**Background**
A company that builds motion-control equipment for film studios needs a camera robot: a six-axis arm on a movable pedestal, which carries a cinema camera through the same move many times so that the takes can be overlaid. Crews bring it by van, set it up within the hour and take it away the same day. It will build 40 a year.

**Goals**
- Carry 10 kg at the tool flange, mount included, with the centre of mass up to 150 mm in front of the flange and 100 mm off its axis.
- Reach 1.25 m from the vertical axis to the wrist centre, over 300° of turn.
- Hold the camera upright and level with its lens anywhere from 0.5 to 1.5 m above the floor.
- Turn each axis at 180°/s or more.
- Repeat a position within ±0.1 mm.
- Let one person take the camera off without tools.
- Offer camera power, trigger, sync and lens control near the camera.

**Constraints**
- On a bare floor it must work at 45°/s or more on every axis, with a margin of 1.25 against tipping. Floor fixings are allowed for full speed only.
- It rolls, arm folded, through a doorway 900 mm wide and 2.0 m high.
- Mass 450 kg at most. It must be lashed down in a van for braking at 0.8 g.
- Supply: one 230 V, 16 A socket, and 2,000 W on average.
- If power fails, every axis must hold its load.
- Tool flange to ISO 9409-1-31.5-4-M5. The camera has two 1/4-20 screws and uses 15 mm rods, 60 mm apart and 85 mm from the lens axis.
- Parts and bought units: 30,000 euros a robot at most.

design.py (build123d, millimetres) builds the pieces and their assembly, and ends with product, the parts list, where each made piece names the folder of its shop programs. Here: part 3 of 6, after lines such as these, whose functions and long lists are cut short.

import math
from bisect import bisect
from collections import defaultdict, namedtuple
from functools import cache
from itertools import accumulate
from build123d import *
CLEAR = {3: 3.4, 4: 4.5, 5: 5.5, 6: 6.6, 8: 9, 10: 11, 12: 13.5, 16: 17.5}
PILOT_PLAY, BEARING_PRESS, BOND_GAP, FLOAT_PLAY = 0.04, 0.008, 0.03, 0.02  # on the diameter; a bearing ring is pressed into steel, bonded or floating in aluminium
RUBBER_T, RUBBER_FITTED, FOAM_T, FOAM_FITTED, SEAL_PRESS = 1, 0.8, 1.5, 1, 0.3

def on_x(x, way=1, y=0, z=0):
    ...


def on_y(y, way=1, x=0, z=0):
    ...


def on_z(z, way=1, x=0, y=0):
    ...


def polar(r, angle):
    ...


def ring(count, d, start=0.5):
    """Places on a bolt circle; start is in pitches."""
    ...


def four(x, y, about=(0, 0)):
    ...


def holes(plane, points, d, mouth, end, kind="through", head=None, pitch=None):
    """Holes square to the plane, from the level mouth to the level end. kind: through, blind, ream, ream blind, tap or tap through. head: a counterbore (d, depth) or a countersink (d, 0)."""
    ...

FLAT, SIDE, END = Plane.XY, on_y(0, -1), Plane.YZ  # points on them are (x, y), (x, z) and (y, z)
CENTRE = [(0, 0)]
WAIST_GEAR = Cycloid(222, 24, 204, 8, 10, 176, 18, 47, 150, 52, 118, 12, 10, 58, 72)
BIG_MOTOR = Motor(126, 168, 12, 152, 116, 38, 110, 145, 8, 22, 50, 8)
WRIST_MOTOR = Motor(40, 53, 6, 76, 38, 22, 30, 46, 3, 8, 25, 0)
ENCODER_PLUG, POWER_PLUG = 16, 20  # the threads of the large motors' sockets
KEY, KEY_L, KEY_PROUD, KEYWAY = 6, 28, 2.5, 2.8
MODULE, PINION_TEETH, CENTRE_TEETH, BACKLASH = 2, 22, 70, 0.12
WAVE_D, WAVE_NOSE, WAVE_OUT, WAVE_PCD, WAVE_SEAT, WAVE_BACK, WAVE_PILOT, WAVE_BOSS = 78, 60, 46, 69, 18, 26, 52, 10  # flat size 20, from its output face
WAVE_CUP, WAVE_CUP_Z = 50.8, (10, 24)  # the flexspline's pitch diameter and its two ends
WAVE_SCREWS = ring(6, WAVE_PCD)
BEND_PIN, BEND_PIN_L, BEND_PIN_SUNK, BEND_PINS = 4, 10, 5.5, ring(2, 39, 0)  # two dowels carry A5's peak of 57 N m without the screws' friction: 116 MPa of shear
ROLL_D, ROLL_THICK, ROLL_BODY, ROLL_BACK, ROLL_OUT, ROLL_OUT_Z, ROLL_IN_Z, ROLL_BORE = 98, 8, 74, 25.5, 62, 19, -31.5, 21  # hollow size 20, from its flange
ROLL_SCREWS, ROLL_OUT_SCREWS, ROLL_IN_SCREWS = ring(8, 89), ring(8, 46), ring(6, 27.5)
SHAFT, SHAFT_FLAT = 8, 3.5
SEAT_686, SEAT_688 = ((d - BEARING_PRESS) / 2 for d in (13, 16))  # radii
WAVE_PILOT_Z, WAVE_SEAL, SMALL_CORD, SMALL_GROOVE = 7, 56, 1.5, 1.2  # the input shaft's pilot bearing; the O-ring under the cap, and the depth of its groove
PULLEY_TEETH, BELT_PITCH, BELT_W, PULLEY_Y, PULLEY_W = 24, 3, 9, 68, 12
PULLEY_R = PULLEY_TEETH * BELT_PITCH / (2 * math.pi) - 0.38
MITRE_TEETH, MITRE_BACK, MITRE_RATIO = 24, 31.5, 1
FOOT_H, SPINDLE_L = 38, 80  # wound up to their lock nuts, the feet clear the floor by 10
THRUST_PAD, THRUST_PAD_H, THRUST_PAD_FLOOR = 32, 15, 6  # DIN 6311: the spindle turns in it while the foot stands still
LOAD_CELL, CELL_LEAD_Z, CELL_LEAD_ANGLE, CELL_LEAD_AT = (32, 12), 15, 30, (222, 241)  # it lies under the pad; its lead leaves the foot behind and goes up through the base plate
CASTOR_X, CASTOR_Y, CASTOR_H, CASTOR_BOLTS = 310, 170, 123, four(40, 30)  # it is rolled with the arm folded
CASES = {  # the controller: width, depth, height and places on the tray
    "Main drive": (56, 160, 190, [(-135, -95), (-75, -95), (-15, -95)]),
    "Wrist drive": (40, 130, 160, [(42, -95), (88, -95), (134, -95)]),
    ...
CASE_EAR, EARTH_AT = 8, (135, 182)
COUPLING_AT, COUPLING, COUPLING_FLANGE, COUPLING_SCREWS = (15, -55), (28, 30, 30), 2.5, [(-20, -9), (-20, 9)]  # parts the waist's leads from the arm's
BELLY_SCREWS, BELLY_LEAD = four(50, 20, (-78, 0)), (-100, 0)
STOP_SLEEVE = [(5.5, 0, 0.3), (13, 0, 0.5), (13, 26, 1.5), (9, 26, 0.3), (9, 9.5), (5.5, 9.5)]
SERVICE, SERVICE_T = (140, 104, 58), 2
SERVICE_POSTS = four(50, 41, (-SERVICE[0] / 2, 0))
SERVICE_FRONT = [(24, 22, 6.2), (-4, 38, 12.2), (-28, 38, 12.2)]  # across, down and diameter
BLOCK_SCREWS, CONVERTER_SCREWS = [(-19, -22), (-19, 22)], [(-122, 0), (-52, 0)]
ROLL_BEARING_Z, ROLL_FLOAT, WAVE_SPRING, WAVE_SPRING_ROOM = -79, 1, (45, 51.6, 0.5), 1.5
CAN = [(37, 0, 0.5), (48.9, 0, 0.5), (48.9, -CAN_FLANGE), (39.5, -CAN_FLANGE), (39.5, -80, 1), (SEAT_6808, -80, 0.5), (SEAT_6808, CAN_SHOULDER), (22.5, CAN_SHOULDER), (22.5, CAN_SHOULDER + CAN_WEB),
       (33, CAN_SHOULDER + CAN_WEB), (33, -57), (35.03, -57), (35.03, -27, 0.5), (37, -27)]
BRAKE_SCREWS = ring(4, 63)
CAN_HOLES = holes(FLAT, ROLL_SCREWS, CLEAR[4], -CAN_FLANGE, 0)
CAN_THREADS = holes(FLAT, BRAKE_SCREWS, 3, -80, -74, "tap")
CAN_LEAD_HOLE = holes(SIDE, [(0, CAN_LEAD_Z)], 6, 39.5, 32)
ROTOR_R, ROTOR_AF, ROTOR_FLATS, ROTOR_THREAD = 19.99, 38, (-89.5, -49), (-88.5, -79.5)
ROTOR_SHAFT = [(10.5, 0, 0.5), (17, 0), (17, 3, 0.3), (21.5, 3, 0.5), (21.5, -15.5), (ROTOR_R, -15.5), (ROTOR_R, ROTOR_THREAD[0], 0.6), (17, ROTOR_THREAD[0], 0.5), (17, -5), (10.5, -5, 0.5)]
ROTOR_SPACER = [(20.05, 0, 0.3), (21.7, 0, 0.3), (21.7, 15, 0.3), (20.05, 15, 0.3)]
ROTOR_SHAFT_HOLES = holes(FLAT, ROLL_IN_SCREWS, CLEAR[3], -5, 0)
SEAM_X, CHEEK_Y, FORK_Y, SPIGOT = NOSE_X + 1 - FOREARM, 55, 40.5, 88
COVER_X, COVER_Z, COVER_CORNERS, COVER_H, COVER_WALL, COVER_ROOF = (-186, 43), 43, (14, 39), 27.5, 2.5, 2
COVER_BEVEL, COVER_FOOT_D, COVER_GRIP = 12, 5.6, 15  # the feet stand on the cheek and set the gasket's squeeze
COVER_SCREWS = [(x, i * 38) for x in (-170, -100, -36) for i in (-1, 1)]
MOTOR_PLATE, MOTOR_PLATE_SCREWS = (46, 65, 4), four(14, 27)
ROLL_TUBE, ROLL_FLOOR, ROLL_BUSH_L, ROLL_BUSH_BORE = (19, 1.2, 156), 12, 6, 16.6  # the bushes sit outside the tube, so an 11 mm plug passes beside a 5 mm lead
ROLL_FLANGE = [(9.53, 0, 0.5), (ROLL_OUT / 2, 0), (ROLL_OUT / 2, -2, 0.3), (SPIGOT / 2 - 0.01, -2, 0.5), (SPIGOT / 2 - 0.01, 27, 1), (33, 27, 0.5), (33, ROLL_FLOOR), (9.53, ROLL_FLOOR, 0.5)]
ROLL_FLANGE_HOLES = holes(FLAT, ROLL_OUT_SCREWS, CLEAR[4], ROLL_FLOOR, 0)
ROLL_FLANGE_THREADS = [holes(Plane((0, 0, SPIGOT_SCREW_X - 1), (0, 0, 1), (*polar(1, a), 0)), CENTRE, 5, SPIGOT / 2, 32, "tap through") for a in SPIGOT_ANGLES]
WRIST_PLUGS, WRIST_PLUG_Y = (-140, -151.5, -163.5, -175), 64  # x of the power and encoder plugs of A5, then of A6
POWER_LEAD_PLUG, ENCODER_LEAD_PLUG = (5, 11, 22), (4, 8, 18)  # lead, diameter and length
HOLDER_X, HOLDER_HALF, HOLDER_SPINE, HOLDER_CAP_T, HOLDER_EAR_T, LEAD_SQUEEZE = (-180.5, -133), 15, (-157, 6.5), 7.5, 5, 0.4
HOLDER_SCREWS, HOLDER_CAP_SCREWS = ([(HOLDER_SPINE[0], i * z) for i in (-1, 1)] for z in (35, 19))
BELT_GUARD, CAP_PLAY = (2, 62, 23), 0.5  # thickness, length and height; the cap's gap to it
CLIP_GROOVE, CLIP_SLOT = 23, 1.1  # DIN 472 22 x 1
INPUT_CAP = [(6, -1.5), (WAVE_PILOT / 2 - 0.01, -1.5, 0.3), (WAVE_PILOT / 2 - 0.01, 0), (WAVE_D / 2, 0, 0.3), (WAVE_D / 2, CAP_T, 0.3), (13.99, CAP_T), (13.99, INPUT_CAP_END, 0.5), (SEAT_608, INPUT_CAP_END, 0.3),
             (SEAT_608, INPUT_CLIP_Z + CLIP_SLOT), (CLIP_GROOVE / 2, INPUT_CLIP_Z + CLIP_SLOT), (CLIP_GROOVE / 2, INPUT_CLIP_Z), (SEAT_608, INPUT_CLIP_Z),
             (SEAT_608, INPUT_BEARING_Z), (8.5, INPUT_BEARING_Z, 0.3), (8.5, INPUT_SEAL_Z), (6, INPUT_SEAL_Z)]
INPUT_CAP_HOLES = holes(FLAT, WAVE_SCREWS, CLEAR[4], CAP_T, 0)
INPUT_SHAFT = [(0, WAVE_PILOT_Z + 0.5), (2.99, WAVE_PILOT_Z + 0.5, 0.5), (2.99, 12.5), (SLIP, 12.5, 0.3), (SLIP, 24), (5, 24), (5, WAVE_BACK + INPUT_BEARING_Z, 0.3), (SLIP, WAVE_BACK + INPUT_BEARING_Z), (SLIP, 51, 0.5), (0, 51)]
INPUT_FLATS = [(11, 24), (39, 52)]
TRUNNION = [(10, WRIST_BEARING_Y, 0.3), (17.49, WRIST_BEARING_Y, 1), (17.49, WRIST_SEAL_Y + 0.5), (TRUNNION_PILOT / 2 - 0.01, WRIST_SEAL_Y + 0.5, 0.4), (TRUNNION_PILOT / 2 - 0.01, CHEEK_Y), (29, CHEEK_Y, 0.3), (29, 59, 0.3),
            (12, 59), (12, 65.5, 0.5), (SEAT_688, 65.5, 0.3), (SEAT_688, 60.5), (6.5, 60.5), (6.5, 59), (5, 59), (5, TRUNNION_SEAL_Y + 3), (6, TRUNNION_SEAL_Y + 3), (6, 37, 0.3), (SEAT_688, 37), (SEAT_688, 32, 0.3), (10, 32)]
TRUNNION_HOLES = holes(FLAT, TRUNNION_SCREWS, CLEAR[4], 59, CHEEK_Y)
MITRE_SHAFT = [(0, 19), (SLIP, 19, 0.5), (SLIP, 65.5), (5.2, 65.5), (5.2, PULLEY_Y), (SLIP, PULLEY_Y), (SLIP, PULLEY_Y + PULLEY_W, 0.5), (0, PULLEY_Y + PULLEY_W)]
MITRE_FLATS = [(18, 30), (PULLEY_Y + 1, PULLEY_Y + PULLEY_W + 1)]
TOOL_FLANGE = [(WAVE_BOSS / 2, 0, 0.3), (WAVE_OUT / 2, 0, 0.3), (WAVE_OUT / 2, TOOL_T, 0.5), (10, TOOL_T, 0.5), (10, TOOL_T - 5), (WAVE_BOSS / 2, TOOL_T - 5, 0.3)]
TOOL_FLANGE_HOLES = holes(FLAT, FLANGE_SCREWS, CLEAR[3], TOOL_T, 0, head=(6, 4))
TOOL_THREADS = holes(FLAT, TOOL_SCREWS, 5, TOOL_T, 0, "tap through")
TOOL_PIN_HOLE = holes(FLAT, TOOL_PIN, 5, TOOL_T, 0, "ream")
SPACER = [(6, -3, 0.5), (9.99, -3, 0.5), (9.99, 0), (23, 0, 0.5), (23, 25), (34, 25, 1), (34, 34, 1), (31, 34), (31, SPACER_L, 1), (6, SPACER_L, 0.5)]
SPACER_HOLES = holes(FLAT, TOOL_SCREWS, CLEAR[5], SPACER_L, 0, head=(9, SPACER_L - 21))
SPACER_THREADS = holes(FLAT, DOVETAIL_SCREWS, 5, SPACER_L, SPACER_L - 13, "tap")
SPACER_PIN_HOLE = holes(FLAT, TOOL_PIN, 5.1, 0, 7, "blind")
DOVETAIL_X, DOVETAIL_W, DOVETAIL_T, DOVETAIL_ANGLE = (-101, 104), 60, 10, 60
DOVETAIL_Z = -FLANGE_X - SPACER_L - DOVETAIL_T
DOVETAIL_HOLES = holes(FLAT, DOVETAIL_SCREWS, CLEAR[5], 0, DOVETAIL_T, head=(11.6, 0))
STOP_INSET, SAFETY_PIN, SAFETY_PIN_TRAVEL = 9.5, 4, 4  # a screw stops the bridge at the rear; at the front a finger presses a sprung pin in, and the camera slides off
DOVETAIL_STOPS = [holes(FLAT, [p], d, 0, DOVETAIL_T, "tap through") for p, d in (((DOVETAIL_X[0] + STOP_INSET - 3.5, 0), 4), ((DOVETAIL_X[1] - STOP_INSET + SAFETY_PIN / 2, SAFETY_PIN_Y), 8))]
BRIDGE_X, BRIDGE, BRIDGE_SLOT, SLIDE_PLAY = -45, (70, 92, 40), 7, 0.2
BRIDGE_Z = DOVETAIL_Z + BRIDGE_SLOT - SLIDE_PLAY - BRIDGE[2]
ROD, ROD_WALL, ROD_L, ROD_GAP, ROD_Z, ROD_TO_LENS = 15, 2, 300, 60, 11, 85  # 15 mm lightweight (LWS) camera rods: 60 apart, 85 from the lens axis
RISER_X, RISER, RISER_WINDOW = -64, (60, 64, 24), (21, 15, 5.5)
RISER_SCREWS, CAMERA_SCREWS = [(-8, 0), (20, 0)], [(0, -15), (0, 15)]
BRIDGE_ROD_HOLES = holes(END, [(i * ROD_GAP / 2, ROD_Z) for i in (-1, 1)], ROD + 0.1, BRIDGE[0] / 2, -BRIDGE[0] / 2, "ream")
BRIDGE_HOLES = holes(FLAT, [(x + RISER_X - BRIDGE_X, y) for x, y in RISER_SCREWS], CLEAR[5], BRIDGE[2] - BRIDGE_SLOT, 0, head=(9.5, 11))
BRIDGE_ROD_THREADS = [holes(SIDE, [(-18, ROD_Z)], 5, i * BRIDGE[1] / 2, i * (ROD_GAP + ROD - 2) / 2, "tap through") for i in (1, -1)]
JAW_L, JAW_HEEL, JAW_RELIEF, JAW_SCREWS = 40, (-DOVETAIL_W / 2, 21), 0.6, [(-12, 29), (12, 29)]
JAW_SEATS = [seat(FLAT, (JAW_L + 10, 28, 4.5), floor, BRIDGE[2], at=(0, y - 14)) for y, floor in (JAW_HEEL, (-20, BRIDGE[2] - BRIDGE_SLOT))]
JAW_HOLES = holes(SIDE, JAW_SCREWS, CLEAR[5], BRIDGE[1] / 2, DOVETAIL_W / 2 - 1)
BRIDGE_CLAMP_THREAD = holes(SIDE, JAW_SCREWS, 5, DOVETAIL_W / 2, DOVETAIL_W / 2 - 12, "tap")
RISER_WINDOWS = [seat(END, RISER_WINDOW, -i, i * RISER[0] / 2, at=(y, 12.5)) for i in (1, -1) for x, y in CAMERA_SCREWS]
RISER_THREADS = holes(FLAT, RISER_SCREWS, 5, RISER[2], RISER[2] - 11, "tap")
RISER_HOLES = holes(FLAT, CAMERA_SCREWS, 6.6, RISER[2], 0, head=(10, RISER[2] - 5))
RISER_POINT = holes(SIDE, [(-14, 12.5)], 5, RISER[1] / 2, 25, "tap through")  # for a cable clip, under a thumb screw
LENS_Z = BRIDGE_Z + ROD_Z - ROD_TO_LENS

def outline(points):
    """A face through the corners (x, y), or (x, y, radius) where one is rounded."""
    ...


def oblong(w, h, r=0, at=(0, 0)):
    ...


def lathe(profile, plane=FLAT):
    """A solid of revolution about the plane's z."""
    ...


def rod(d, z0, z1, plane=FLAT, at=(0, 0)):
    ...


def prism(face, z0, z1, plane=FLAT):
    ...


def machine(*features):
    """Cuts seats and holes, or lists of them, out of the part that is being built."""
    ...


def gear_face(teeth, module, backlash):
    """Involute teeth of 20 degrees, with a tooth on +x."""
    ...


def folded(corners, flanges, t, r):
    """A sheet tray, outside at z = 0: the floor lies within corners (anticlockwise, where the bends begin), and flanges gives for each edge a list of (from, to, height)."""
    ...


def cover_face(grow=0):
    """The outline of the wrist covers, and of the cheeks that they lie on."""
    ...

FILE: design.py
def service_blank():
    length, width, height = SERVICE
    inset = 2 * SERVICE_T
    corners = [(-inset, inset - width / 2), (-inset, width / 2 - inset), (inset - length, width / 2 - inset), (inset - length, inset - width / 2)]
    return corners, [[(1, math.dist(a, b) - 1, height)] for a, b in zip(corners, [*corners[1:], corners[0]])]


def make_service_box():
    with BuildPart() as box:
        add(folded(*service_blank(), SERVICE_T, SERVICE_T))
        machine(holes(FLAT, BELLY_SCREWS, CLEAR[5], SERVICE_T, 0), holes(FLAT, SERVICE_POSTS, CLEAR[4], SERVICE_T, 0), holes(FLAT, [BELLY_LEAD], 14, SERVICE_T, 0))
        machine([holes(END, [(y, z)], d, 0, -SERVICE_T) for y, z, d in SERVICE_FRONT])
    return box.part


def make_service_lid():
    length, width, _ = SERVICE
    with BuildPart() as lid:
        with BuildSketch():
            with Locations((-length / 2, 0)):
                RectangleRounded(length - 2 * SERVICE_T - 1, width - 2 * SERVICE_T - 1, 2)
            with Locations(*SERVICE_POSTS, *BLOCK_SCREWS, *CONVERTER_SCREWS):
                Circle(CLEAR[4] / 2, mode=Mode.SUBTRACT)
            with Locations((BLOCK_SCREWS[0][0], 0)):
                Circle(5, mode=Mode.SUBTRACT)
        extrude(amount=SERVICE_T)
    return lid.part


def make_stop_sleeve():
    with BuildPart() as sleeve:
        add(lathe(STOP_SLEEVE))
    return sleeve.part


def make_motor_can():
    with BuildPart() as can:
        add(lathe(CAN))
        machine(CAN_HOLES, CAN_THREADS, CAN_LEAD_HOLE)
    return can.part


def make_rotor_shaft():
    with BuildPart() as shaft:
        add(lathe(ROTOR_SHAFT))
        add([prism(oblong(2, 2 * ROTOR_R, 0, (i * (ROTOR_AF / 2 + 1), 0)), *ROTOR_FLATS) for i in (-1, 1)], mode=Mode.SUBTRACT)
        machine(ROTOR_SHAFT_HOLES)
    return shaft.part


def make_rotor_spacer():
    with BuildPart() as spacer:
        add(lathe(ROTOR_SPACER))
    return spacer.part


def make_roll_flange():
    with BuildPart() as flange:
        add(lathe(ROLL_FLANGE))
        machine(ROLL_FLANGE_HOLES, ROLL_FLANGE_THREADS)
    return flange.part


def round_tube(plane, d, wall, length):
    with BuildPart() as tube:
        with BuildSketch(plane):
            Circle(d / 2)
            Circle(d / 2 - wall, mode=Mode.SUBTRACT)
        extrude(amount=length)
    return tube.part


def make_roll_tube():
    return round_tube(FLAT, *ROLL_TUBE)


# ================================================================ wrist
def make_input_cap():
    with BuildPart() as cap:
        add(lathe(INPUT_CAP))
        machine(INPUT_CAP_HOLES)
    return cap.part


def flatted_shaft(profile, flats):
    with BuildPart() as shaft:
        add(lathe(profile))
        add([prism(oblong(2, SHAFT, 0, (SHAFT_FLAT + 1, 0)), *flat) for flat in flats], mode=Mode.SUBTRACT)
    return shaft.part


def make_input_shaft():
    return flatted_shaft(INPUT_SHAFT, INPUT_FLATS)


def make_mitre_shaft():
    return flatted_shaft(MITRE_SHAFT, MITRE_FLATS)


def make_trunnion():
    with BuildPart() as trunnion:
        add(lathe(TRUNNION))
        machine(TRUNNION_HOLES)
    return trunnion.part


def make_motor_plate():
    with BuildPart() as plate:
        with BuildSketch():
            RectangleRounded(*MOTOR_PLATE[:2], 4)
            Circle(WRIST_MOTOR.pilot / 2 + 0.15, mode=Mode.SUBTRACT)
            with Locations(*ring(4, WRIST_MOTOR.pcd)):
                Circle(CLEAR[3] / 2, mode=Mode.SUBTRACT)
            with Locations(*MOTOR_PLATE_SCREWS):
                SlotOverall(7.5, CLEAR[4], mode=Mode.SUBTRACT)  # to tension the belt
        extrude(amount=MOTOR_PLATE[2])
    return plate.part


def plug_beds(level):
    """The rooms of the wrist's four plugs and the grooves that grip their leads, about the holder's split."""
    beds = []
    for x, (lead, d, length) in zip(WRIST_PLUGS, 2 * (POWER_LEAD_PLUG, ENCODER_LEAD_PLUG)):
        grip, room, end = (lead - LEAD_SQUEEZE) / 2, (d + 0.3) / 2, (length + 0.3) / 2
        half = [(room, end), (grip, end), (grip, HOLDER_HALF - 0.8), (grip + 0.8, HOLDER_HALF), (0, HOLDER_HALF)]
        beds.append(lathe([*((r, -z) for r, z in half[::-1]), *half], on_y(0, 1, x, level)))
    return beds


def holder_face():
    with BuildSketch() as face:
        add(oblong(HOLDER_X[1] - HOLDER_X[0], 2 * HOLDER_HALF, 0, (sum(HOLDER_X) / 2, 0)))
        add(oblong(HOLDER_SPINE[1], 2 * HOLDER_CAP_SCREWS[1][1] + 7, 2, (HOLDER_SPINE[0], 0)))
    return face.sketch


def make_plug_holder():
    split_z, (wall, length, height) = WRIST_PLUG_Y - CHEEK_Y, BELT_GUARD
    with BuildPart() as holder:
        extrude(holder_face(), split_z)
        extrude(oblong(HOLDER_SPINE[1], 2 * HOLDER_SCREWS[1][1] + 7, 2, (HOLDER_SPINE[0], 0)), HOLDER_EAR_T)
        extrude(oblong(2 * CAP_PLAY, 2 * HOLDER_HALF, 0, (HOLDER_X[1], 0)), split_z)
        extrude(oblong(wall, length, 0, (HOLDER_X[1] + CAP_PLAY + wall / 2, 0)), height)  # the belt's guard
        add(plug_beds(split_z), mode=Mode.SUBTRACT)
        machine(holes(FLAT, HOLDER_SCREWS + HOLDER_CAP_SCREWS, CLEAR[3], split_z, 0))
    return holder.part


def make_plug_cap():
    with BuildPart() as cap:
        extrude(holder_face(), HOLDER_CAP_T)
        add(plug_beds(0), mode=Mode.SUBTRACT)
        machine(holes(FLAT, HOLDER_CAP_SCREWS, CLEAR[3], HOLDER_CAP_T, 0))
    return cap.part


def cover_rim():
    """The face that a wrist cover stands on, with its screw bosses."""
    with BuildSketch() as rim:
        add(cover_face())
        add(cover_face(-3.5), mode=Mode.SUBTRACT)
        with Locations(*COVER_SCREWS):
            Circle(4.8)
        with Locations(*COVER_SCREWS):
            Circle(COVER_FOOT_D / 2 + 0.1, mode=Mode.SUBTRACT)
    return rim.sketch


def make_wrist_cover():
    with BuildPart() as cover:
        extrude(cover_face(), COVER_H)
        chamfer(cover.faces().sort_by(Axis.Z)[-1].edges(), COVER_BEVEL)
        fillet(cover.edges().group_by(Axis.Z)[-1], 3)
        with BuildPart(mode=Mode.SUBTRACT) as room:
            extrude(cover_face(-COVER_WALL), COVER_H - COVER_ROOF)
            chamfer(room.faces().sort_by(Axis.Z)[-1].edges(), COVER_BEVEL - 1)
        add([rod(9.6, 0, COVER_H - COVER_BEVEL, at=p) for p in COVER_SCREWS] + [lathe([(0, 0), (4.8, 0), (4.8, 6), (0, 6)], on_z(COVER_H - COVER_BEVEL, 1, *p)) & prism(cover_face(-6.2), 0, COVER_H) for p in COVER_SCREWS])
        add([rod(COVER_FOOT_D, -FOAM_FITTED, 0, at=p) for p in COVER_SCREWS])
        machine(holes(FLAT, COVER_SCREWS, CLEAR[3], COVER_H, -FOAM_FITTED, head=(6.4, COVER_H + FOAM_FITTED - COVER_GRIP)))
    return cover.part


def make_cover_gasket():
    with BuildPart() as gasket:
        extrude(cover_rim(), FOAM_T)
    return gasket.part


def make_tool_flange():
    with BuildPart() as flange:
        add(lathe(TOOL_FLANGE))
        machine(TOOL_FLANGE_HOLES, TOOL_THREADS, TOOL_PIN_HOLE)
    return flange.part


# ================================================================ camera mount
def make_camera_spacer():
    with BuildPart() as spacer:
        add(lathe(SPACER))
        machine(SPACER_HOLES, SPACER_THREADS, SPACER_PIN_HOLE)
    return spacer.part


def dovetail(width, height):
    top = width / 2 - height / math.tan(math.radians(DOVETAIL_ANGLE))
    return [(-width / 2, 0), (width / 2, 0), (top, height), (-top, height)]


def make_dovetail_plate():
    with BuildPart() as plate:
        extrude(END.offset(DOVETAIL_X[0]) * outline(dovetail(DOVETAIL_W, DOVETAIL_T)), DOVETAIL_X[1] - DOVETAIL_X[0])
        machine(DOVETAIL_HOLES, DOVETAIL_STOPS)
    return plate.part


def make_rod_bridge():
    with BuildPart() as bridge:
        with BuildSketch():
            RectangleRounded(*BRIDGE[:2], 4)
        extrude(amount=BRIDGE[2])
        extrude(on_x(0, 1, 0, BRIDGE[2] - BRIDGE_SLOT) * outline(dovetail(DOVETAIL_W + 2 * SLIDE_PLAY + 0.06, BRIDGE_SLOT)), BRIDGE[0], both=True, mode=Mode.SUBTRACT)
        machine(JAW_SEATS, BRIDGE_ROD_HOLES, BRIDGE_HOLES, BRIDGE_ROD_THREADS, BRIDGE_CLAMP_THREAD)
    return bridge.part


def jaw_section():
    """In the bridge's y and z; its lip lies on the dovetail's near flank."""
    foot, slope, (heel, floor) = DOVETAIL_Z - BRIDGE_Z, math.tan(math.radians(DOVETAIL_ANGLE)), JAW_HEEL
    return [(-BRIDGE[1] / 2, floor + 0.2), (heel, floor + 0.2), (heel, floor + 2), (heel - JAW_RELIEF, foot - JAW_RELIEF * slope), (heel + (BRIDGE[2] - foot) / slope, BRIDGE[2]), (-BRIDGE[1] / 2, BRIDGE[2])]


def make_clamp_jaw():
    with BuildPart() as jaw:
        extrude(END * outline(jaw_section()), JAW_L / 2, both=True)
        machine(JAW_HOLES)
    return jaw.part


def make_rod():
    return round_tube(END.offset(-ROD_L / 2), ROD, ROD_WALL, ROD_L)


def make_camera_riser():
    with BuildPart() as riser:
        with BuildSketch():
            RectangleRounded(*RISER[:2], 3)
        extrude(amount=RISER[2])
        machine(RISER_WINDOWS, RISER_THREADS, RISER_HOLES, RISER_POINT)
    return riser.part


# ================================================================ bought pieces, to their catalogue sizes
def hexagon(af, z0, z1):
    return prism(outline(ring(6, af / math.cos(math.pi / 6), 0)), z0, z1)


def turned(profile, *features):
    with BuildPart() as piece:
        add(lathe(profile))
        machine(*features)
    return piece.part


def make_ring(bore, outside, z0, z1, inner_edge=(), outer_edge=()):
    return turned([(bore / 2, z0, *inner_edge), (outside / 2, z0, *outer_edge), (outside / 2, z1, *outer_edge), (bore / 2, z1, *inner_edge)])

def make_screw(style, d, length):
    shank = [(0, -length), (d / 2, -length, 0.1 * d)]
    cap, button = {2.5: 4.5, 3: 5.5, 4: 7, 5: 8.5, 6: 10, 6.35: 9.5, 8: 13, 10: 16, 12: 18, 16: 24}[d] / 2, 0.95 * d if d < 6 else 0.875 * d
    head = {"ISO4762": [(d / 2, 0), (cap, 0), (cap, d, 0.08 * d), (0, d)],
            "ISO7380": [(d / 2, 0), (button, 0), (button, 0.08 * d), (0.88 * button, 0.25 * d), (0.42 * d, 0.55 * d), (0, 0.55 * d)],
            "ISO10642": [(d / 2, -0.62 * d), (1.12 * d, 0), (0, 0)],
            "ISO4026": [(d / 2, 0, 0.1 * d), (0, 0)]}[style]
    with BuildPart() as screw:
        add(lathe(shank + head))
        top = head[-1][1]
        add(hexagon({"ISO4762": 0.8, "ISO4026": 0.5}.get(style, 0.62) * d, top - {"ISO4762": 0.55}.get(style, 0.35) * d, top), mode=Mode.SUBTRACT)
    return screw.part


def make_nut(d, af, height):
    with BuildPart() as nut:
        add(hexagon(af, 0, height))
        Hole(d / 2)
    return nut.part


def make_standoff(d, af, length, stud):
    with BuildPart() as post:
        add(hexagon(af, 0, length))
        add(rod(d, -stud, 0) if stud else rod(d, 0, 2.5 * d), mode=Mode.ADD if stud else Mode.SUBTRACT)
        add(rod(d, max(length - 2.5 * d, 1), length), mode=Mode.SUBTRACT)
    return post.part


def make_o_ring(bore, cord):
    with BuildPart() as seal:
        Torus((bore + cord) / 2, cord / 2)
    return seal.part


def make_thumb_screw(length):
    return turned([(0, -length), (2.5, -length, 0.6), (2.5, 0), (5, 0), (5, 4), (8, 4, 0.6), (8, 9, 0.6), (0, 9)])


def make_oil_plug():
    with BuildPart() as plug:
        add(lathe([(0, -8), (5, -8, 0.8), (5, 0), (7.5, 0), (7.5, 4.5, 0.8), (0, 4.5)]))
        add(hexagon(5, 0, 5), mode=Mode.SUBTRACT)
    return plug.part


def make_gland(d, bore, af, length, throat=0):
    with BuildPart() as gland:
        add(lathe([(0, -8), (d / 2, -8, 0.6), (d / 2, 0), (af / 2 - 0.5, 0), (af / 2 - 0.5, length, 2), (0, length)]))
        add([hexagon(af, 0, 0.24 * length), hexagon(af, 0.4 * length, 0.75 * length)])
        add([rod(bore, 7, length), rod(throat or bore, -8, 7)], mode=Mode.SUBTRACT)
    return gland.part


def make_bush(bore, hole, flange):
    """It lines the end of a tube; z = 0 is the tube's end."""
    return turned([(bore / 2, -8, 0.4), (hole / 2 + 0.05, -8, 0.4), (hole / 2 + 0.05, 0), (flange / 2, 0), (flange / 2, 2), (bore / 2, 2, 1.2)])


def make_end_bush():
    """It covers the end of the roll tube, and passes the reducer's bore; z = 0 is the tube's end."""
    grip, outside = ROLL_TUBE[0] / 2 - 0.05, ROLL_BORE / 2 - 0.2
    return turned([(ROLL_BUSH_BORE / 2, 0), (grip, 0), (grip, -ROLL_BUSH_L, 0.3), (outside, -ROLL_BUSH_L), (outside, 2, 0.4), (ROLL_BUSH_BORE / 2, 2, 1.2)])


def make_lip_seal(bore, outside, width):
    """Its lip looks to -z."""
    lip, rim = bore / 2 - SEAL_PRESS / 2, (outside + SEAL_PRESS) / 2
    return turned([(lip, 0.35 * width), (lip + 0.5, 0.25 * width), (lip + 1, 0.6 * width), (rim - 0.9, 0.6 * width), (rim - 0.9, 0), (rim, 0), (rim, width), (lip + 0.6, width)])


def make_buffer(b):
    return turned([(0, -b.stud_l), (b.stud / 2, -b.stud_l, 0.5), (b.stud / 2, 0), (b.d / 2, 0), (b.d / 2, b.high, 1.5), (0, b.high)])


def make_hose_nipple():
    with BuildPart() as nipple:
        add(lathe([(0, -6), (3, -6, 0.5), (3, 4), (2.4, 4), (2.4, 16, 0.4), (0, 16)]))
        add(hexagon(8, 0, 4))
        Hole(1.75)
    return nipple.part


def make_drain_fitting():
    """With its cap; the hose's barb points to -z."""
    with BuildPart() as fitting:
        add(lathe([(1.75, -26), (2.4, -26, 0.4), (2.4, -14), (5, -14, 0.8), (5, 0), (5.5, 0), (5.5, 12, 1), (0, 12), (0, 9), (1.75, 9)]))
        add(hexagon(14, 0, 5))
    return fitting.part


def make_grease_nipple():
    with BuildPart() as nipple:
        add(lathe([(1.25, -5.5), (3, -5.5, 0.6), (3, 3), (2.45, 4.4), (2.45, 5.8), (3.25, 6.8), (3.25, 7.9), (1.6, 10.5), (0, 10.5), (0, 0), (1.25, 0)]))
        add(hexagon(7, 0, 3))
    return nipple.part


def make_spindle():
    """z = 0 is its thrust point; the pad's spring ring lies in the groove."""
    with BuildPart() as spindle:
        add(lathe([(0, 0), (6, 0, 2), (6, 3.5), (4.8, 3.5), (4.8, 6.5), (6, 6.5), (6, 12), (8, 12, 1.2), (8, SPINDLE_L, 1.2), (0, SPINDLE_L)]))
        add(hexagon(8, SPINDLE_L - 8, SPINDLE_L), mode=Mode.SUBTRACT)
    return spindle.part


def make_thrust_pad():
    r, floor = THRUST_PAD / 2, THRUST_PAD_FLOOR
    return turned([(0, 0), (r, 0, 0.5), (r, THRUST_PAD_H, 1), (6.05, THRUST_PAD_H), (6.05, floor + 6), (5, floor + 6), (5, floor + 4), (6.05, floor + 4), (6.05, floor), (0, floor)])


def make_ring_nut():
    with BuildPart() as nut:
        add(make_ring(40, 50, 0, 6, [0.4], [0.5]))
        with Locations((0, 0, 3)), PolarLocations(25, 4):
            Box(4, 5, 6, mode=Mode.SUBTRACT)
    return nut.part


def make_circlip():
    """Sprung into its groove; the lugs with the plier holes stand each side of the gap."""
    with BuildPart() as clip:
        with BuildSketch():
            Circle(CLIP_GROOVE / 2 - 0.01)
            with Locations((0, -0.5)):
                Circle(9.5, mode=Mode.SUBTRACT)
            with Locations((-4.3, -8.2), (4.3, -8.2)):
                Circle(2)
                Circle(1, mode=Mode.SUBTRACT)
            with Locations((0, -10)):
                Rectangle(4.4, 6, mode=Mode.SUBTRACT)
        extrude(amount=1)
    return clip.part


def make_wave_spring():
    """Three waves; its crests press 0.1 into the bearing and the shoulder."""
    bore, outside, t = WAVE_SPRING
    rise = lambda angle: (WAVE_SPRING_ROOM - t) / 2 + ((WAVE_SPRING_ROOM - t) / 2 + 0.1) * math.cos(math.radians(3 * angle))
    rims = [Edge.make_spline([Vector(*polar(d / 2, angle), rise(angle)) for angle in range(0, 360, 10)], periodic=True) for d in (bore, outside)]
    with BuildPart() as spring:
        add(Solid.extrude(Face.make_surface_from_curves(*rims), (0, 0, t)))
    return spring.part


def make_safety_pin_body():
    r = SAFETY_PIN / 2
    return turned([(r + 0.03, 0), (4, 0, 0.5), (4, DOVETAIL_T, 0.5), (0, DOVETAIL_T), (0, 4 + SAFETY_PIN_TRAVEL), (r + 0.8, 4 + SAFETY_PIN_TRAVEL), (r + 0.8, 2), (r + 0.03, 2)])


def make_safety_pin():
    r = SAFETY_PIN / 2
    return turned([(0, -SAFETY_PIN_TRAVEL), (r, -SAFETY_PIN_TRAVEL, 0.5), (r, 2), (r + 0.75, 2), (r + 0.75, 4), (0, 4)])


def make_grommet(bore, sheet):
    r = bore / 2
    return turned([(r + 0.2, -2), (r + 5, -2, 1), (r + 5, 0), (r + 3, 0), (r + 3, sheet), (r + 5, sheet), (r + 5, sheet + 2, 1), (r + 0.2, sheet + 2)])


def make_castor_fork():
    with BuildPart() as fork:
        extrude(oblong(100, 85, 8), -3)
        add(lathe([(0, -3), (32, -3), (32, -16, 2), (0, -16)]))
        for y in (17, -20):
            extrude(SIDE.offset(y) * outline([(26, -14), (-34, -14), (-44, 35 - CASTOR_H, 9), (-14, 35 - CASTOR_H, 9)]), 3)
        add(rod(10, -24, 24, SIDE, (-30, 45 - CASTOR_H)))
        machine(holes(FLAT, CASTOR_BOLTS, CLEAR[8], 0, -3))
    return fork.part


def make_castor_wheel():
    with BuildPart() as wheel:
        add(lathe([(5.1, -16.5), (12, -16.5), (14, -8), (32, -8), (34, -15), (45, -15, 3), (45, 15, 3), (34, 15), (32, 8), (14, 8), (12, 16.5), (5.1, 16.5)], on_y(0, -1, -30, 45 - CASTOR_H)))
    return wheel.part


# ---------------------------------------------------------------- reducers; z = 0 is the seat of the flange
def cycloid_threads(g):
    return holes(FLAT, ring(g.out_count, g.out_pcd), g.out_screw, g.out_z, g.out_z - 2.2 * g.out_screw, "tap")


def make_cycloid_case(g):
    out, pilot = g.out / 2, (g.pilot - PILOT_PLAY) / 2
    groove = [(pilot, -8), (pilot - 1.6, -8), (pilot - 1.6, -5.4), (pilot, -5.4)]
    bearings = [(out + 0.4, g.nose), (out + 0.4, g.nose - 14), (out + 3, g.nose - 14), (out + 3, 14 - g.pilot_l), (out + 0.4, 14 - g.pilot_l), (out + 0.4, -g.pilot_l)]
    return turned([(pilot, -g.pilot_l, 1), *groove, (pilot, 0), (g.flange / 2, 0, 0.6), (g.flange / 2, g.thick, 0.6), (pilot, g.thick), (pilot, g.nose, 1), *bearings],
                  holes(FLAT, ring(g.count, g.pcd), CLEAR[g.screw], g.thick, 0))


def make_cycloid_carrier(g):
    out, bore = (g.out - PILOT_PLAY) / 2, g.bore / 2
    groove = [(g.face_seal / 2 + r, g.out_z - z) for r, z in ((2.3, 0), (2.3, 1.6), (-0.3, 1.6), (-0.3, 0))]
    mouth = [(bore, g.out_z), (bore, -3.8), (bore + 2.8, -3.8), (bore + 2.8, -12.2), (bore, -12.2)] if g is WAIST_GEAR else [(bore + 7, g.out_z), (bore + 7, g.out_z - 16), (bore, g.out_z - 16)]
    return turned([(bore, 1 - g.pilot_l), (out, 1 - g.pilot_l, 0.5), (out, 14.3 - g.pilot_l), (out + 2.6, 14.3 - g.pilot_l), (out + 2.6, g.nose - 14.3), (out, g.nose - 14.3), (out, g.out_z, 0.5), *groove, *mouth], cycloid_threads(g))


def make_centre_gear():
    with BuildPart() as gear:
        extrude(Plane.XY.offset(-34) * gear_face(CENTRE_TEETH, MODULE, BACKLASH), -16)
        add([rod(WAIST_GEAR.bore - 0.1, -34, 0), rod(WAIST_GEAR.bore + 5.4, -12.1, -3.9)])
        Hole(24)
    return gear.part


def make_input_gear(g, m, face):
    """The reducer's input gear, with its sleeve for the motor's keyed shaft; face is where the motor's flange lies."""
    end, stem = face + m.shaft_l, g.bore / 2 - 0.4
    with BuildPart() as gear:
        add(lathe([(m.shaft / 2, face + 6, 0.5), (m.shaft / 2 + 7, face + 6, 0.5), (m.shaft / 2 + 7, min(end + 6, -g.pilot_l - 1), 1), (stem, min(end + 6, -g.pilot_l - 1)), (stem, g.out_z - 16, 0.5), (CLEAR[m.end_screw] / 2, g.out_z - 16), (CLEAR[m.end_screw] / 2, end), (m.shaft / 2, end)]))
        add(prism(oblong(8, KEY, 0, (m.shaft / 2 + KEYWAY - 4, 0)), face, end - 2), mode=Mode.SUBTRACT)
    return gear.part


def make_wave_case(shrouded):
    """Circular spline and the outer ring of the crossed roller bearing; z = 0 is the output face."""
    out, r, teeth, floor = WAVE_OUT / 2 + 0.3, (WAVE_D - PILOT_PLAY) / 2, WAVE_CUP / 2 + 0.3, WAVE_CUP_Z[0] - 0.5
    nose = [(out + 0.4, -7), (r, -7, 1)] if shrouded else [(out, 1), (WAVE_NOSE / 2, 1, 0.5), (WAVE_NOSE / 2, WAVE_SEAT), (r, WAVE_SEAT, 0.3)]
    groove = [(WAVE_SEAL / 2 + r, WAVE_BACK - z) for r, z in ((1.8, 0), (1.8, SMALL_GROOVE), (-0.2, SMALL_GROOVE), (-0.2, 0))]
    inside = [*groove, (WAVE_PILOT / 2, WAVE_BACK), (WAVE_PILOT / 2, WAVE_BACK - 1.6), (teeth, WAVE_BACK - 1.6), (teeth, 18), (teeth + 0.8, 18), (teeth + 0.8, floor), (out, floor), (out, 8.8), (out + 2.3, 6.5), (out, 4.2), *[(out, 0), (out + 0.4, 0)] * shrouded]
    return turned([*nose, (r, WAVE_BACK, 0.3), *inside], holes(FLAT, WAVE_SCREWS, CLEAR[4], -7, WAVE_BACK, head=(7.5, 5)) if shrouded else holes(FLAT, WAVE_SCREWS, CLEAR[4], WAVE_SEAT, WAVE_BACK))


def wave_threads(points, d):
    return holes(FLAT, points, d, 0, 7.5, "tap")


def make_wave_output(points, d, pins):
    """Flexspline cup and the inner ring of the bearing."""
    out, boss, cup, (floor, rim) = WAVE_OUT / 2, (WAVE_BOSS - PILOT_PLAY) / 2, WAVE_CUP / 2, WAVE_CUP_Z
    return turned([(0, -2), (boss, -2, 0.3), (boss, 0), (out, 0, 0.3), (out, 4.3), (out + 2.2, 6.5), (out, 8.7), (out, floor), (cup, floor), (cup, rim), (cup - 0.6, rim), (cup - 0.6, floor + 1), (9, floor + 1), (9, 12),
                   (SEAT_686, 12, 0.3), (SEAT_686, WAVE_PILOT_Z), (5, WAVE_PILOT_Z), (5, WAVE_PILOT_Z - 1), (0, WAVE_PILOT_Z - 1)],
                  wave_threads(points, d), [holes(FLAT, [p], BEND_PIN, 0, BEND_PIN_SUNK, "blind") for p in pins])


def make_wave_generator():
    with BuildPart() as cam:
        add(lathe([(0, 17.5), (7, 17.5), (9, 19.5), (19, 19.5), (19, 17.5), (WAVE_CUP / 2 - 0.9, 17.5), (WAVE_CUP / 2 - 0.9, 24), (0, 24)]))
        add(rod(SHAFT, 17, 25) - prism(oblong(2, SHAFT, 0, (SHAFT_FLAT + 1, 0)), 16, 26), mode=Mode.SUBTRACT)
    return cam.part


ROLL_OUT_THREADS = holes(FLAT, ROLL_OUT_SCREWS, 4, ROLL_OUT_Z, ROLL_OUT_Z - 9.5, "tap")
ROLL_IN_THREADS = holes(FLAT, ROLL_IN_SCREWS, 3, ROLL_IN_Z, ROLL_IN_Z + 6, "tap")


def make_roll_case():
    body_r, pilot, out = (ROLL_BODY - PILOT_PLAY) / 2, (ROLL_D - PILOT_PLAY) / 2, ROLL_OUT / 2 + 0.4
    return turned([(17.4, -ROLL_BACK), (body_r, -ROLL_BACK, 0.8), (body_r, 0), (pilot, 0, 0.3), (pilot, ROLL_THICK, 0.3), (body_r, ROLL_THICK), (body_r, ROLL_OUT_Z - 3, 0.8), (out, ROLL_OUT_Z - 3), (out, 2), (26, 2), (26, -20), (17.4, -20)],
                  holes(FLAT, ROLL_SCREWS, CLEAR[4], ROLL_THICK, 0))


def make_roll_output():
    return turned([(13.4, 2.3), (25, 2.3), (25, -18), (25.6, -18), (25.6, 2.3), ((ROLL_OUT - PILOT_PLAY) / 2, 2.3), ((ROLL_OUT - PILOT_PLAY) / 2, ROLL_OUT_Z, 0.5), (13.4, ROLL_OUT_Z)], ROLL_OUT_THREADS)


def make_roll_input():
    return turned([(ROLL_BORE / 2, ROLL_IN_Z), (16.99, ROLL_IN_Z, 0.3), (16.99, -18), (24.7, -18), (24.7, -10), (13, -10), (13, ROLL_OUT_Z - 1), (ROLL_BORE / 2, ROLL_OUT_Z - 1)], ROLL_IN_THREADS)


# ---------------------------------------------------------------- servo motors; z = 0 is the flange, the shaft points to +z
def motor_sockets(m):
    """Where the encoder's and the power socket stand, by their threads."""
    places = [Plane((m.frame / 2 + 2, y, z - m.length), (0, 0, 1), (1, 0, 0)) for y, z in ((-17, -20), (17, 12))]
    return dict(zip((ENCODER_PLUG, POWER_PLUG), places if m is BIG_MOTOR else places[::-1]))


def motor_threads(m):
    return holes(FLAT, ring(4, m.pcd), 3, 0, -m.flange, "tap through")


def make_motor_frame(m):
    half, pilot, back, large = m.frame / 2, (m.pilot - PILOT_PLAY) / 2, -m.length - m.cap_l, bool(m.end_screw)
    with BuildPart() as frame:
        add(prism(oblong(m.frame, m.frame), -m.flange, 0) & rod(m.corner, -m.flange, 0))
        with BuildSketch(Plane.XY.offset(-m.flange)):
            RegularPolygon(half, 8, major_radius=False, rotation=22.5)
        extrude(amount=m.flange - m.length)
        add(lathe([(0, back), (m.cap / 2, back, m.cap / 40), (m.cap / 2, -m.length), (pilot, -m.length), (pilot, 3.5 if large else 2.5, 0.5), (0, 3.5 if large else 2.5)]))
        if large:
            with PolarLocations(half, 4), Locations(*[(0, i * m.frame / 9, -m.length / 2 + 8) for i in (-1, 1)]):
                Box(5, 6, m.length - 70, mode=Mode.SUBTRACT)  # flutes
            add(prism(oblong(22, 62, 3, (half - 9, 0)), back + 3, 28 - m.length))
            add([rod(d, 0, 6, socket) for d, socket in motor_sockets(m).items()])
            add(lathe([(m.pilot / 2 + 1.7, -1.6), (m.pilot / 2 + 4.3, -1.6), (m.pilot / 2 + 4.3, 0), (m.pilot / 2 + 1.7, 0)]), mode=Mode.SUBTRACT)
            machine(holes(FLAT, ring(4, m.pcd), CLEAR[m.screw], -m.flange, 0))
            journal, room = m.shaft / 2 + 3.2, half - 7
            add(lathe([(0, back + 4), (m.cap / 2 - 12, back + 4), (m.cap / 2 - 12, -m.length), (journal, -m.length), (journal, 8 - m.length), (room, 8 - m.length), (room, -16), (journal, -16), (journal, 4), (0, 4)]), mode=Mode.SUBTRACT)
        else:
            machine(motor_threads(m))
            add(lathe([(0, back + 4), (4.2, back + 4), (4.2, 20 - m.length), (10.4, 20 - m.length), (10.4, -12), (4.2, -12), (4.2, 3), (0, 3)]), mode=Mode.SUBTRACT)
    return frame.part


def make_motor_stator(m):
    room, bore, front, rear = m.frame / 2 - 7, m.frame / 4 + 0.6, -20, 48 - m.length
    return turned([(bore + 3, rear), (room - 3, rear, 3), (room - 3, rear + 12), (room, rear + 12), (room, front - 12), (room - 3, front - 12), (room - 3, front, 3), (bore + 3, front), (bore, front - 12), (bore, rear + 12)])


def make_motor_brake(m):
    return make_ring(m.shaft + 6.6, m.frame - 24, 8 - m.length, 40 - m.length)


def make_motor_encoder(m):
    return make_ring(m.shaft + 6.6, 58, -m.length - 24, -m.length)


def rotor_thread(m):
    return holes(FLAT, CENTRE, m.end_screw, m.shaft_l, m.shaft_l - 21, "tap")


def make_motor_rotor(m):
    r = m.shaft / 2
    with BuildPart() as rotor:
        if not m.end_screw:
            add(lathe([(0, -14 - m.length), (r, -14 - m.length), (r, 20.3 - m.length), (10, 20.3 - m.length), (10, -12.3), (r, -12.3), (r, m.shaft_l, 0.5), (0, m.shaft_l)]))
            add(prism(oblong(2, SHAFT, 0, (SHAFT_FLAT + 1, 0)), 8, m.shaft_l), mode=Mode.SUBTRACT)
        else:
            add(lathe([(0, -m.length - 20), (r + 3, -m.length - 20), (r + 3, 60 - m.length), (m.frame / 4, 60 - m.length), (m.frame / 4, -32), (r + 3, -32), (r + 3, 5), (r, 5), (r, m.shaft_l, 0.8), (0, m.shaft_l)]))
            extrude(on_x(r + KEY_PROUD - KEY, 1, 0, m.shaft_l - 4 - KEY_L / 2) * oblong(KEY, KEY_L, KEY / 2), KEY, mode=Mode.SUBTRACT)
            machine(rotor_thread(m))
    return rotor.part


def make_key():
    with BuildPart() as key:
        extrude(END * oblong(KEY, KEY_L, KEY / 2), KEY)
    return key.part


def make_motor_plug(d):
    """An angled plug for a thread of d; the cable leaves along x."""
    r = d / 2
    with BuildPart() as plug:
        add(lathe([(r, 0), (r + 3, 0, 0.8), (r + 3, 2 * r + 7, 3), (0, 2 * r + 7), (0, 6), (r, 6)]))
        add(lathe([(0, r - 2), (r, r - 2), (r, 2.6 * r), (r + 2, 2.6 * r, 0.8), (r + 2, 4.4 * r, 0.8), (r + 0.5, 4.4 * r), (r + 0.5, 6.6 * r), (r - 3, 7.4 * r), (0, 7.4 * r)], on_x(0, 1, 0, r + 5)) - rod(d, 0, 6))
    return plug.part


def make_roll_stator():
    return turned([(26.5, -5), (32.5, -5, 1.5), (32.5, 0), (35, 0), (35, 10), (32.5, 10), (32.5, 15, 1.5), (26.5, 15), (25.5, 10), (25.5, 0)])


def make_roll_brake():
    return turned([(24, 0), (36, 0, 0.5), (36, -20, 0.5), (22.8, -20), (22.8, -7.3), (28.5, -7.3), (28.5, -4.7), (24, -4.7)], holes(FLAT, BRAKE_SCREWS, CLEAR[3], -20, 0))


def make_roll_brake_disc():
    """The disc and the hub on whose splines it floats."""
    with BuildPart() as disc:
        add(lathe([(0, ROLL_FLOAT), (21.7, ROLL_FLOAT), (21.7, -1), (22.5, -1), (22.5, -5), (28, -5), (28, -7), (22.5, -7), (22.5, -25), (0, -25)]))
        add([rod(40, -25, 0) & prism(oblong(ROTOR_AF + 0.04, 50), -25, 0), rod(40, -1, ROLL_FLOAT)], mode=Mode.SUBTRACT)
    return disc.part


def make_roll_reader():
    with BuildPart() as reader:
        add(make_ring(53, 72, -30, -20) & prism(oblong(24, 80, 0, (28, 0)), -30, -20))
        machine(holes(FLAT, BRAKE_SCREWS[::3], CLEAR[3], -30, -20))
    return reader.part


# ---------------------------------------------------------------- the wrist's belts and gears
PULLEY_THREAD = holes(END, [(0, PULLEY_W / 2)], 4, 12, 3, "tap through")
MITRE_THREAD = holes(END, [(0, 25)], 4, 9, 3, "tap through")


def make_pulley(flanged):
    rim = [(13.5, 0), (13.5, 0.8), (PULLEY_R, 1.3), (PULLEY_R, PULLEY_W - 1.3), (13.5, PULLEY_W - 0.8), (13.5, PULLEY_W)] if flanged else [(PULLEY_R, 0), (PULLEY_R, PULLEY_W)]
    with BuildPart() as pulley:
        add(lathe([(SHAFT / 2, 0), *rim, (SHAFT / 2, PULLEY_W)]))
        add([rod(1.9, 1.4 * flanged, PULLEY_W - 1.4 * flanged, at=p) for p in ring(PULLEY_TEETH, 2 * PULLEY_R - 0.5, 0)], mode=Mode.SUBTRACT)
        machine(PULLEY_THREAD)
    return pulley.part


def make_belt(centres):
    with BuildPart() as belt:
        with BuildSketch(Plane.XY.offset((PULLEY_W - BELT_W) / 2)), Locations((-centres / 2, 0)):
            SlotCenterToCenter(centres, 2 * PULLEY_R + 2.4)
            SlotCenterToCenter(centres, 2 * PULLEY_R, mode=Mode.SUBTRACT)
        extrude(amount=BELT_W)
    return belt.part


def make_mitre_gear():
    """Module 1, with the cones' apex at the origin."""
    pitch = MITRE_TEETH / 2
    tooth = [(10.3, 3.9), (11.2, 3.9), (pitch, 3.35), (12.8, 2.3), (13.5, 1.2)]  # radius and half angle, one pitch radius behind the apex
    star = [polar(r, 360 * k / MITRE_TEETH + side * a) for k in range(MITRE_TEETH) for side, flank in ((-1, tooth), (1, tooth[::-1])) for r, a in flank]
    with BuildPart() as gear:
        add(Solid.make_loft([Wire.make_polygon([(x * z / pitch, y * z / pitch, z) for x, y in star]) for z in (6, 15)], ruled=True))
        add(lathe([(0, 10), (6.6, 10), (9.3, 7.3), (13.2, 10.8), (9, 15), (0, 15)]), mode=Mode.INTERSECT)
        add(lathe([(0, 14), (9, 14), (9, MITRE_BACK, 0.5), (5.2, MITRE_BACK), (5.2, MITRE_BACK + 0.5), (0, MITRE_BACK + 0.5)]))
        Hole(SHAFT / 2)
        machine(MITRE_THREAD)
    return gear.part


# ---------------------------------------------------------------- electrics
def make_case(name):
    width, depth, height, _ = CASES[name]
    with BuildPart() as case:
        extrude(oblong(width, depth, 2), height)
        extrude(oblong(width - 8, depth + 4 * CASE_EAR, 2), 3)
        if height > 90:
            with Locations((0, depth / 2, height / 2 + 4)), GridLocations(7, 0, int(width // 7) - 1, 1):
                Box(3.5, 40, height - 4, mode=Mode.SUBTRACT)  # cooling fins
        with Locations((0, -9, height)):
            Box(width - 16, depth - 30, 16)  # terminal rail
        machine(holes(FLAT, [(0, j * (depth / 2 + CASE_EAR)) for j in (-1, 1)], CLEAR[4], 3, 0))
    return case.part


FAN_THREADS = holes(FLAT, four(52.5, 52.5), 4, 0, 25, "tap through")
INLET_THREADS = holes(FLAT, [(-21, 0), (21, 0)], 4, 0, 5, "tap through")


def make_fan():
    with BuildPart() as fan:
        with BuildSketch():
            RectangleRounded(120, 120, 6)
            Circle(57, mode=Mode.SUBTRACT)
        extrude(amount=25)
        add(rod(42, 1, 25))
        add([prism(oblong(116, 5), 22, 25), prism(oblong(5, 116), 22, 25)])
        with Locations((0, 0, 11)), PolarLocations(37, 7):
            Box(36, 24, 1.5, rotation=(35, 0, 0))
        machine(FAN_THREADS)
    return fan.part


def make_inlet():
    with BuildPart() as inlet:
        extrude(oblong(52, 64, 4), 5)
        add(prism(oblong(29, 55, 2), -4, 36))
        add(prism(oblong(22, 26, 3, (0, -11)), -4, 14), mode=Mode.SUBTRACT)
        add(prism(oblong(20, 13, 1, (0, 16)), -8, 0))
        machine(INLET_THREADS)
    return inlet.part


def make_stop_button():
    return turned([(0, -44), (10, -44), (10, -14), (11, -14), (11, 0), (15, 0), (15, 12), (9, 12), (9, 20), (20, 20), (20, 26), (14, 31), (0, 33)])


def make_remote_stop():
    with BuildPart() as station:
        extrude(oblong(68, 68, 6), 48)
        fillet(station.edges().group_by(Axis.Z)[-1], 3)
        add(lathe([(0, 48), (15, 48), (15, 56), (9, 56), (9, 62), (20, 62), (20, 68), (14, 73), (0, 75)]))
        add(lathe([(0, 34), (9, 34), (9, 46, 2), (0, 46)], on_y(0, -1, 0, 20)))  # cord grip
    return station.part


def make_disc(d, height):
    return turned([(0, 0), (d / 2, 0, 0.3), (d / 2, height, 0.3), (0, height)])


def make_load_cell():
    d, height = LOAD_CELL
    return turned([(0, 0), (d / 2, 0, 0.5), (d / 2, height - 1, 0.5), (10, height - 1), (10, height), (0, height)])


def make_key_switch():
    with BuildPart() as switch:
        add(lathe([(0, -44), (10, -44), (10, -14), (11, -14), (11, 0), (15, 0), (15, 12, 1), (10, 12), (10, 20, 1), (0, 20)]))
        add(prism(oblong(2.5, 9), 16, 20), mode=Mode.SUBTRACT)
    return switch.part


def make_socket(d, length):
    """A round panel socket, threaded in front for its plug and behind for its nut."""
    return turned([(0, -length), (d / 2, -length, 0.5), (d / 2, 0), (0.62 * d, 0), (0.62 * d, 2), (d / 2, 2), (d / 2, 2 + 0.4 * d), (0.38 * d, 2 + 0.4 * d), (0.38 * d, 3), (0, 3)])


def make_lead_plug(lead, d, length):
    return make_ring(lead, d, -length / 2, length / 2, (), [1])


def make_lead_coupling():
    """The socket half stands on its flange; the plug half, with the conduit's leads, is latched into it along y."""
    width, length, height = COUPLING
    with BuildPart() as coupling:
        extrude(oblong(width, length / 2, 2, (0, length / 4)), height)
        add(prism(oblong(width - 3, height - 3, 2, (0, height / 2)), -1, length / 2, SIDE))
        add(prism(oblong(8, 14, 1, (0, -3)), height - 2, height + 2))  # latch
        extrude(oblong(width, length, 2, (COUPLING_SCREWS[0][0] + 10, 0)), COUPLING_FLANGE)
        machine(holes(FLAT, COUPLING_SCREWS, CLEAR[3], COUPLING_FLANGE, 0))
    return coupling.part


def make_harness_plug(d):
    r = d / 2
    return turned([(r, 3), (r + 4, 3, 1), (r + 4, 24, 1), (r, 24), (r, 48), (r - 3, 56), (0, 56), (0, 2 + 0.8 * r), (r, 2 + 0.8 * r)])


def make_toggle_switch():
    return turned([(0, 16), (1.6, 16, 0.6), (1.2, 7), (3, 7), (3, -SERVICE_T), (7, -SERVICE_T), (7, -16), (0, -16)])


SOCKET_BLOCK_THREADS = holes(FLAT, [(0, y) for x, y in BLOCK_SCREWS], 4, 0, 9, "tap")
CONVERTER_THREADS = holes(FLAT, [(x - CONVERTER_SCREWS[0][0], 0) for x, y in CONVERTER_SCREWS], 4, 0, 9, "tap")


def make_socket_block():
    with BuildPart() as block:
        extrude(oblong(30, 64, 3), 22)
        fillet(block.edges().group_by(Axis.Z)[-1], 2.5)
        machine([holes(END, [(y, 11)], 12, 15, 8) for y in (-19, 0, 19)], SOCKET_BLOCK_THREADS)
    return block.part


def make_converter():
    with BuildPart() as converter:
        extrude(oblong(84, 56, 3, (35, 0)), 22)
        with Locations((35, 0, 22)), GridLocations(0, 7, 1, 7):
            Box(84, 3.5, 10, mode=Mode.SUBTRACT)
        machine(CONVERTER_THREADS)
    return converter.part


# ---------------------------------------------------------------- camera, hanging from its top plate, and lens along x
CAMERA_THREADS = holes(FLAT, CAMERA_SCREWS, 6.35, 0, -8, "tap")


def bayonet(face):
    """The claws that lie behind a mounting face."""
    return [(0, face - 6), (30, face - 6), (30, face - 3), (27, face - 3), (27, face)]


def make_camera():
    axis = LENS_Z - BRIDGE_Z + RISER[2]
    with BuildPart() as camera:
        add(prism(oblong(112, 88, 8, (4, -50)), -22, 22, END))
        add(prism(outline([(-22, 48), (38, 48, 9), (38, 85, 14), (-22, 85, 7)]), -92, -8))  # grip
        add(prism(oblong(84, 64, 3, (-6, -46)), -37, -22, END))  # screen
        add([prism(oblong(36, 60, 4), -8, 0), prism(oblong(26, 54, 4, (-2, 0)), -100, -92)])
        add(prism(oblong(24, 80, 4, (0, -48)), 50, 57, SIDE))  # cage
        add([prism(oblong(5, 62, 2, (x, -46)), 57, 58.5, SIDE) for x in (-8.5, 8.5)] + [rod(8, 57, 59.5, SIDE, (0, -78))])  # its rails and its screw
        add([rod(20, -99, -92, at=(-4, 44)), rod(16, -98, -92, at=(2, -40)), rod(15, -97, -92, at=(6, 68)), rod(9, -96, -92, at=(27, 66))])  # dials and the record button
        add([rod(7, -24, -22, END, (47, z)) for z in (-28, -44, -60)])  # keys beside the screen
        add(lathe([(0, 20), (35, 20), (35, 34), (39, 34, 1), (39, 44, 1), (36, 44), (36, 49), *bayonet(49)[::-1]], on_x(0, 1, 0, axis)))
        add([prism(Rot(0, 0, angle) * oblong(14, 12, 2, (42, 0)), 35, 43, on_x(0, 1, 0, axis)) for angle in (115, 295)])  # the mount's locking tabs
        machine(CAMERA_THREADS)
    return camera.part


def make_lens():
    with BuildPart() as lens:
        add(lathe([*bayonet(-3), (39, -3), (41, 6), (47.5, 6, 1.5), (47.5, 20), (46.5, 20), (46.5, 23), (47.5, 23), (47.5, 39), (49.5, 39), (49.5, 45), (46.5, 45), (46.5, 50), (47.5, 50), (47.5, 88),
                   (49.5, 88), (49.5, 96), (47.5, 96), (47.5, 113, 1), (43, 113), (43, 108), (36, 106), (30, 98), (32, 98), (32, 95), (0, 95)], END))
        add(rod(14, -62, -46, at=(89, 0)))  # support foot
    return lens.part


def make_lens_glass():
    with BuildPart() as glass:
        with BuildSketch():
            with BuildLine():
                Polyline((98, 29), (98, 32), (95, 32), (95, 0), (106, 0))
                RadiusArc((106, 0), (98, 29), -57)
            make_face()
        revolve(axis=Axis.X)
    return glass.part


# ================================================================ the list of pieces
BLACK = "#161616 paint"
PIECES = {}


def made(name, make, material, finish=BLACK, **more):
    PIECES[name] = (make, {"folder": make.__name__.removeprefix("make_"), "material": material, "finish": finish, **more})


def bought(name, sold_as, make, *sizes, **more):
    PIECES[name] = (lambda: make(*sizes), {"bought": sold_as, **more})


def tapped(*patterns):
    return [{"male": False, "d": h.d, "pitch": h.pitch, "from": p, "to": p - h.out * h.depth} for h in patterns for p in h.mouths]


def thread(male, d, pitch, z0, z1, plane=FLAT):
    return {"male": male, "d": d, "pitch": pitch, "from": plane.from_local_coords((0, 0, z0)), "to": plane.from_local_coords((0, 0, z1))}


STEEL, ALLOY, CAST_ALLOY, SHEET_ALLOY, ANODISED = "mild steel S235", "aluminium 6061-T6", "aluminium A356", "aluminium 5052-H32", "black anodised"
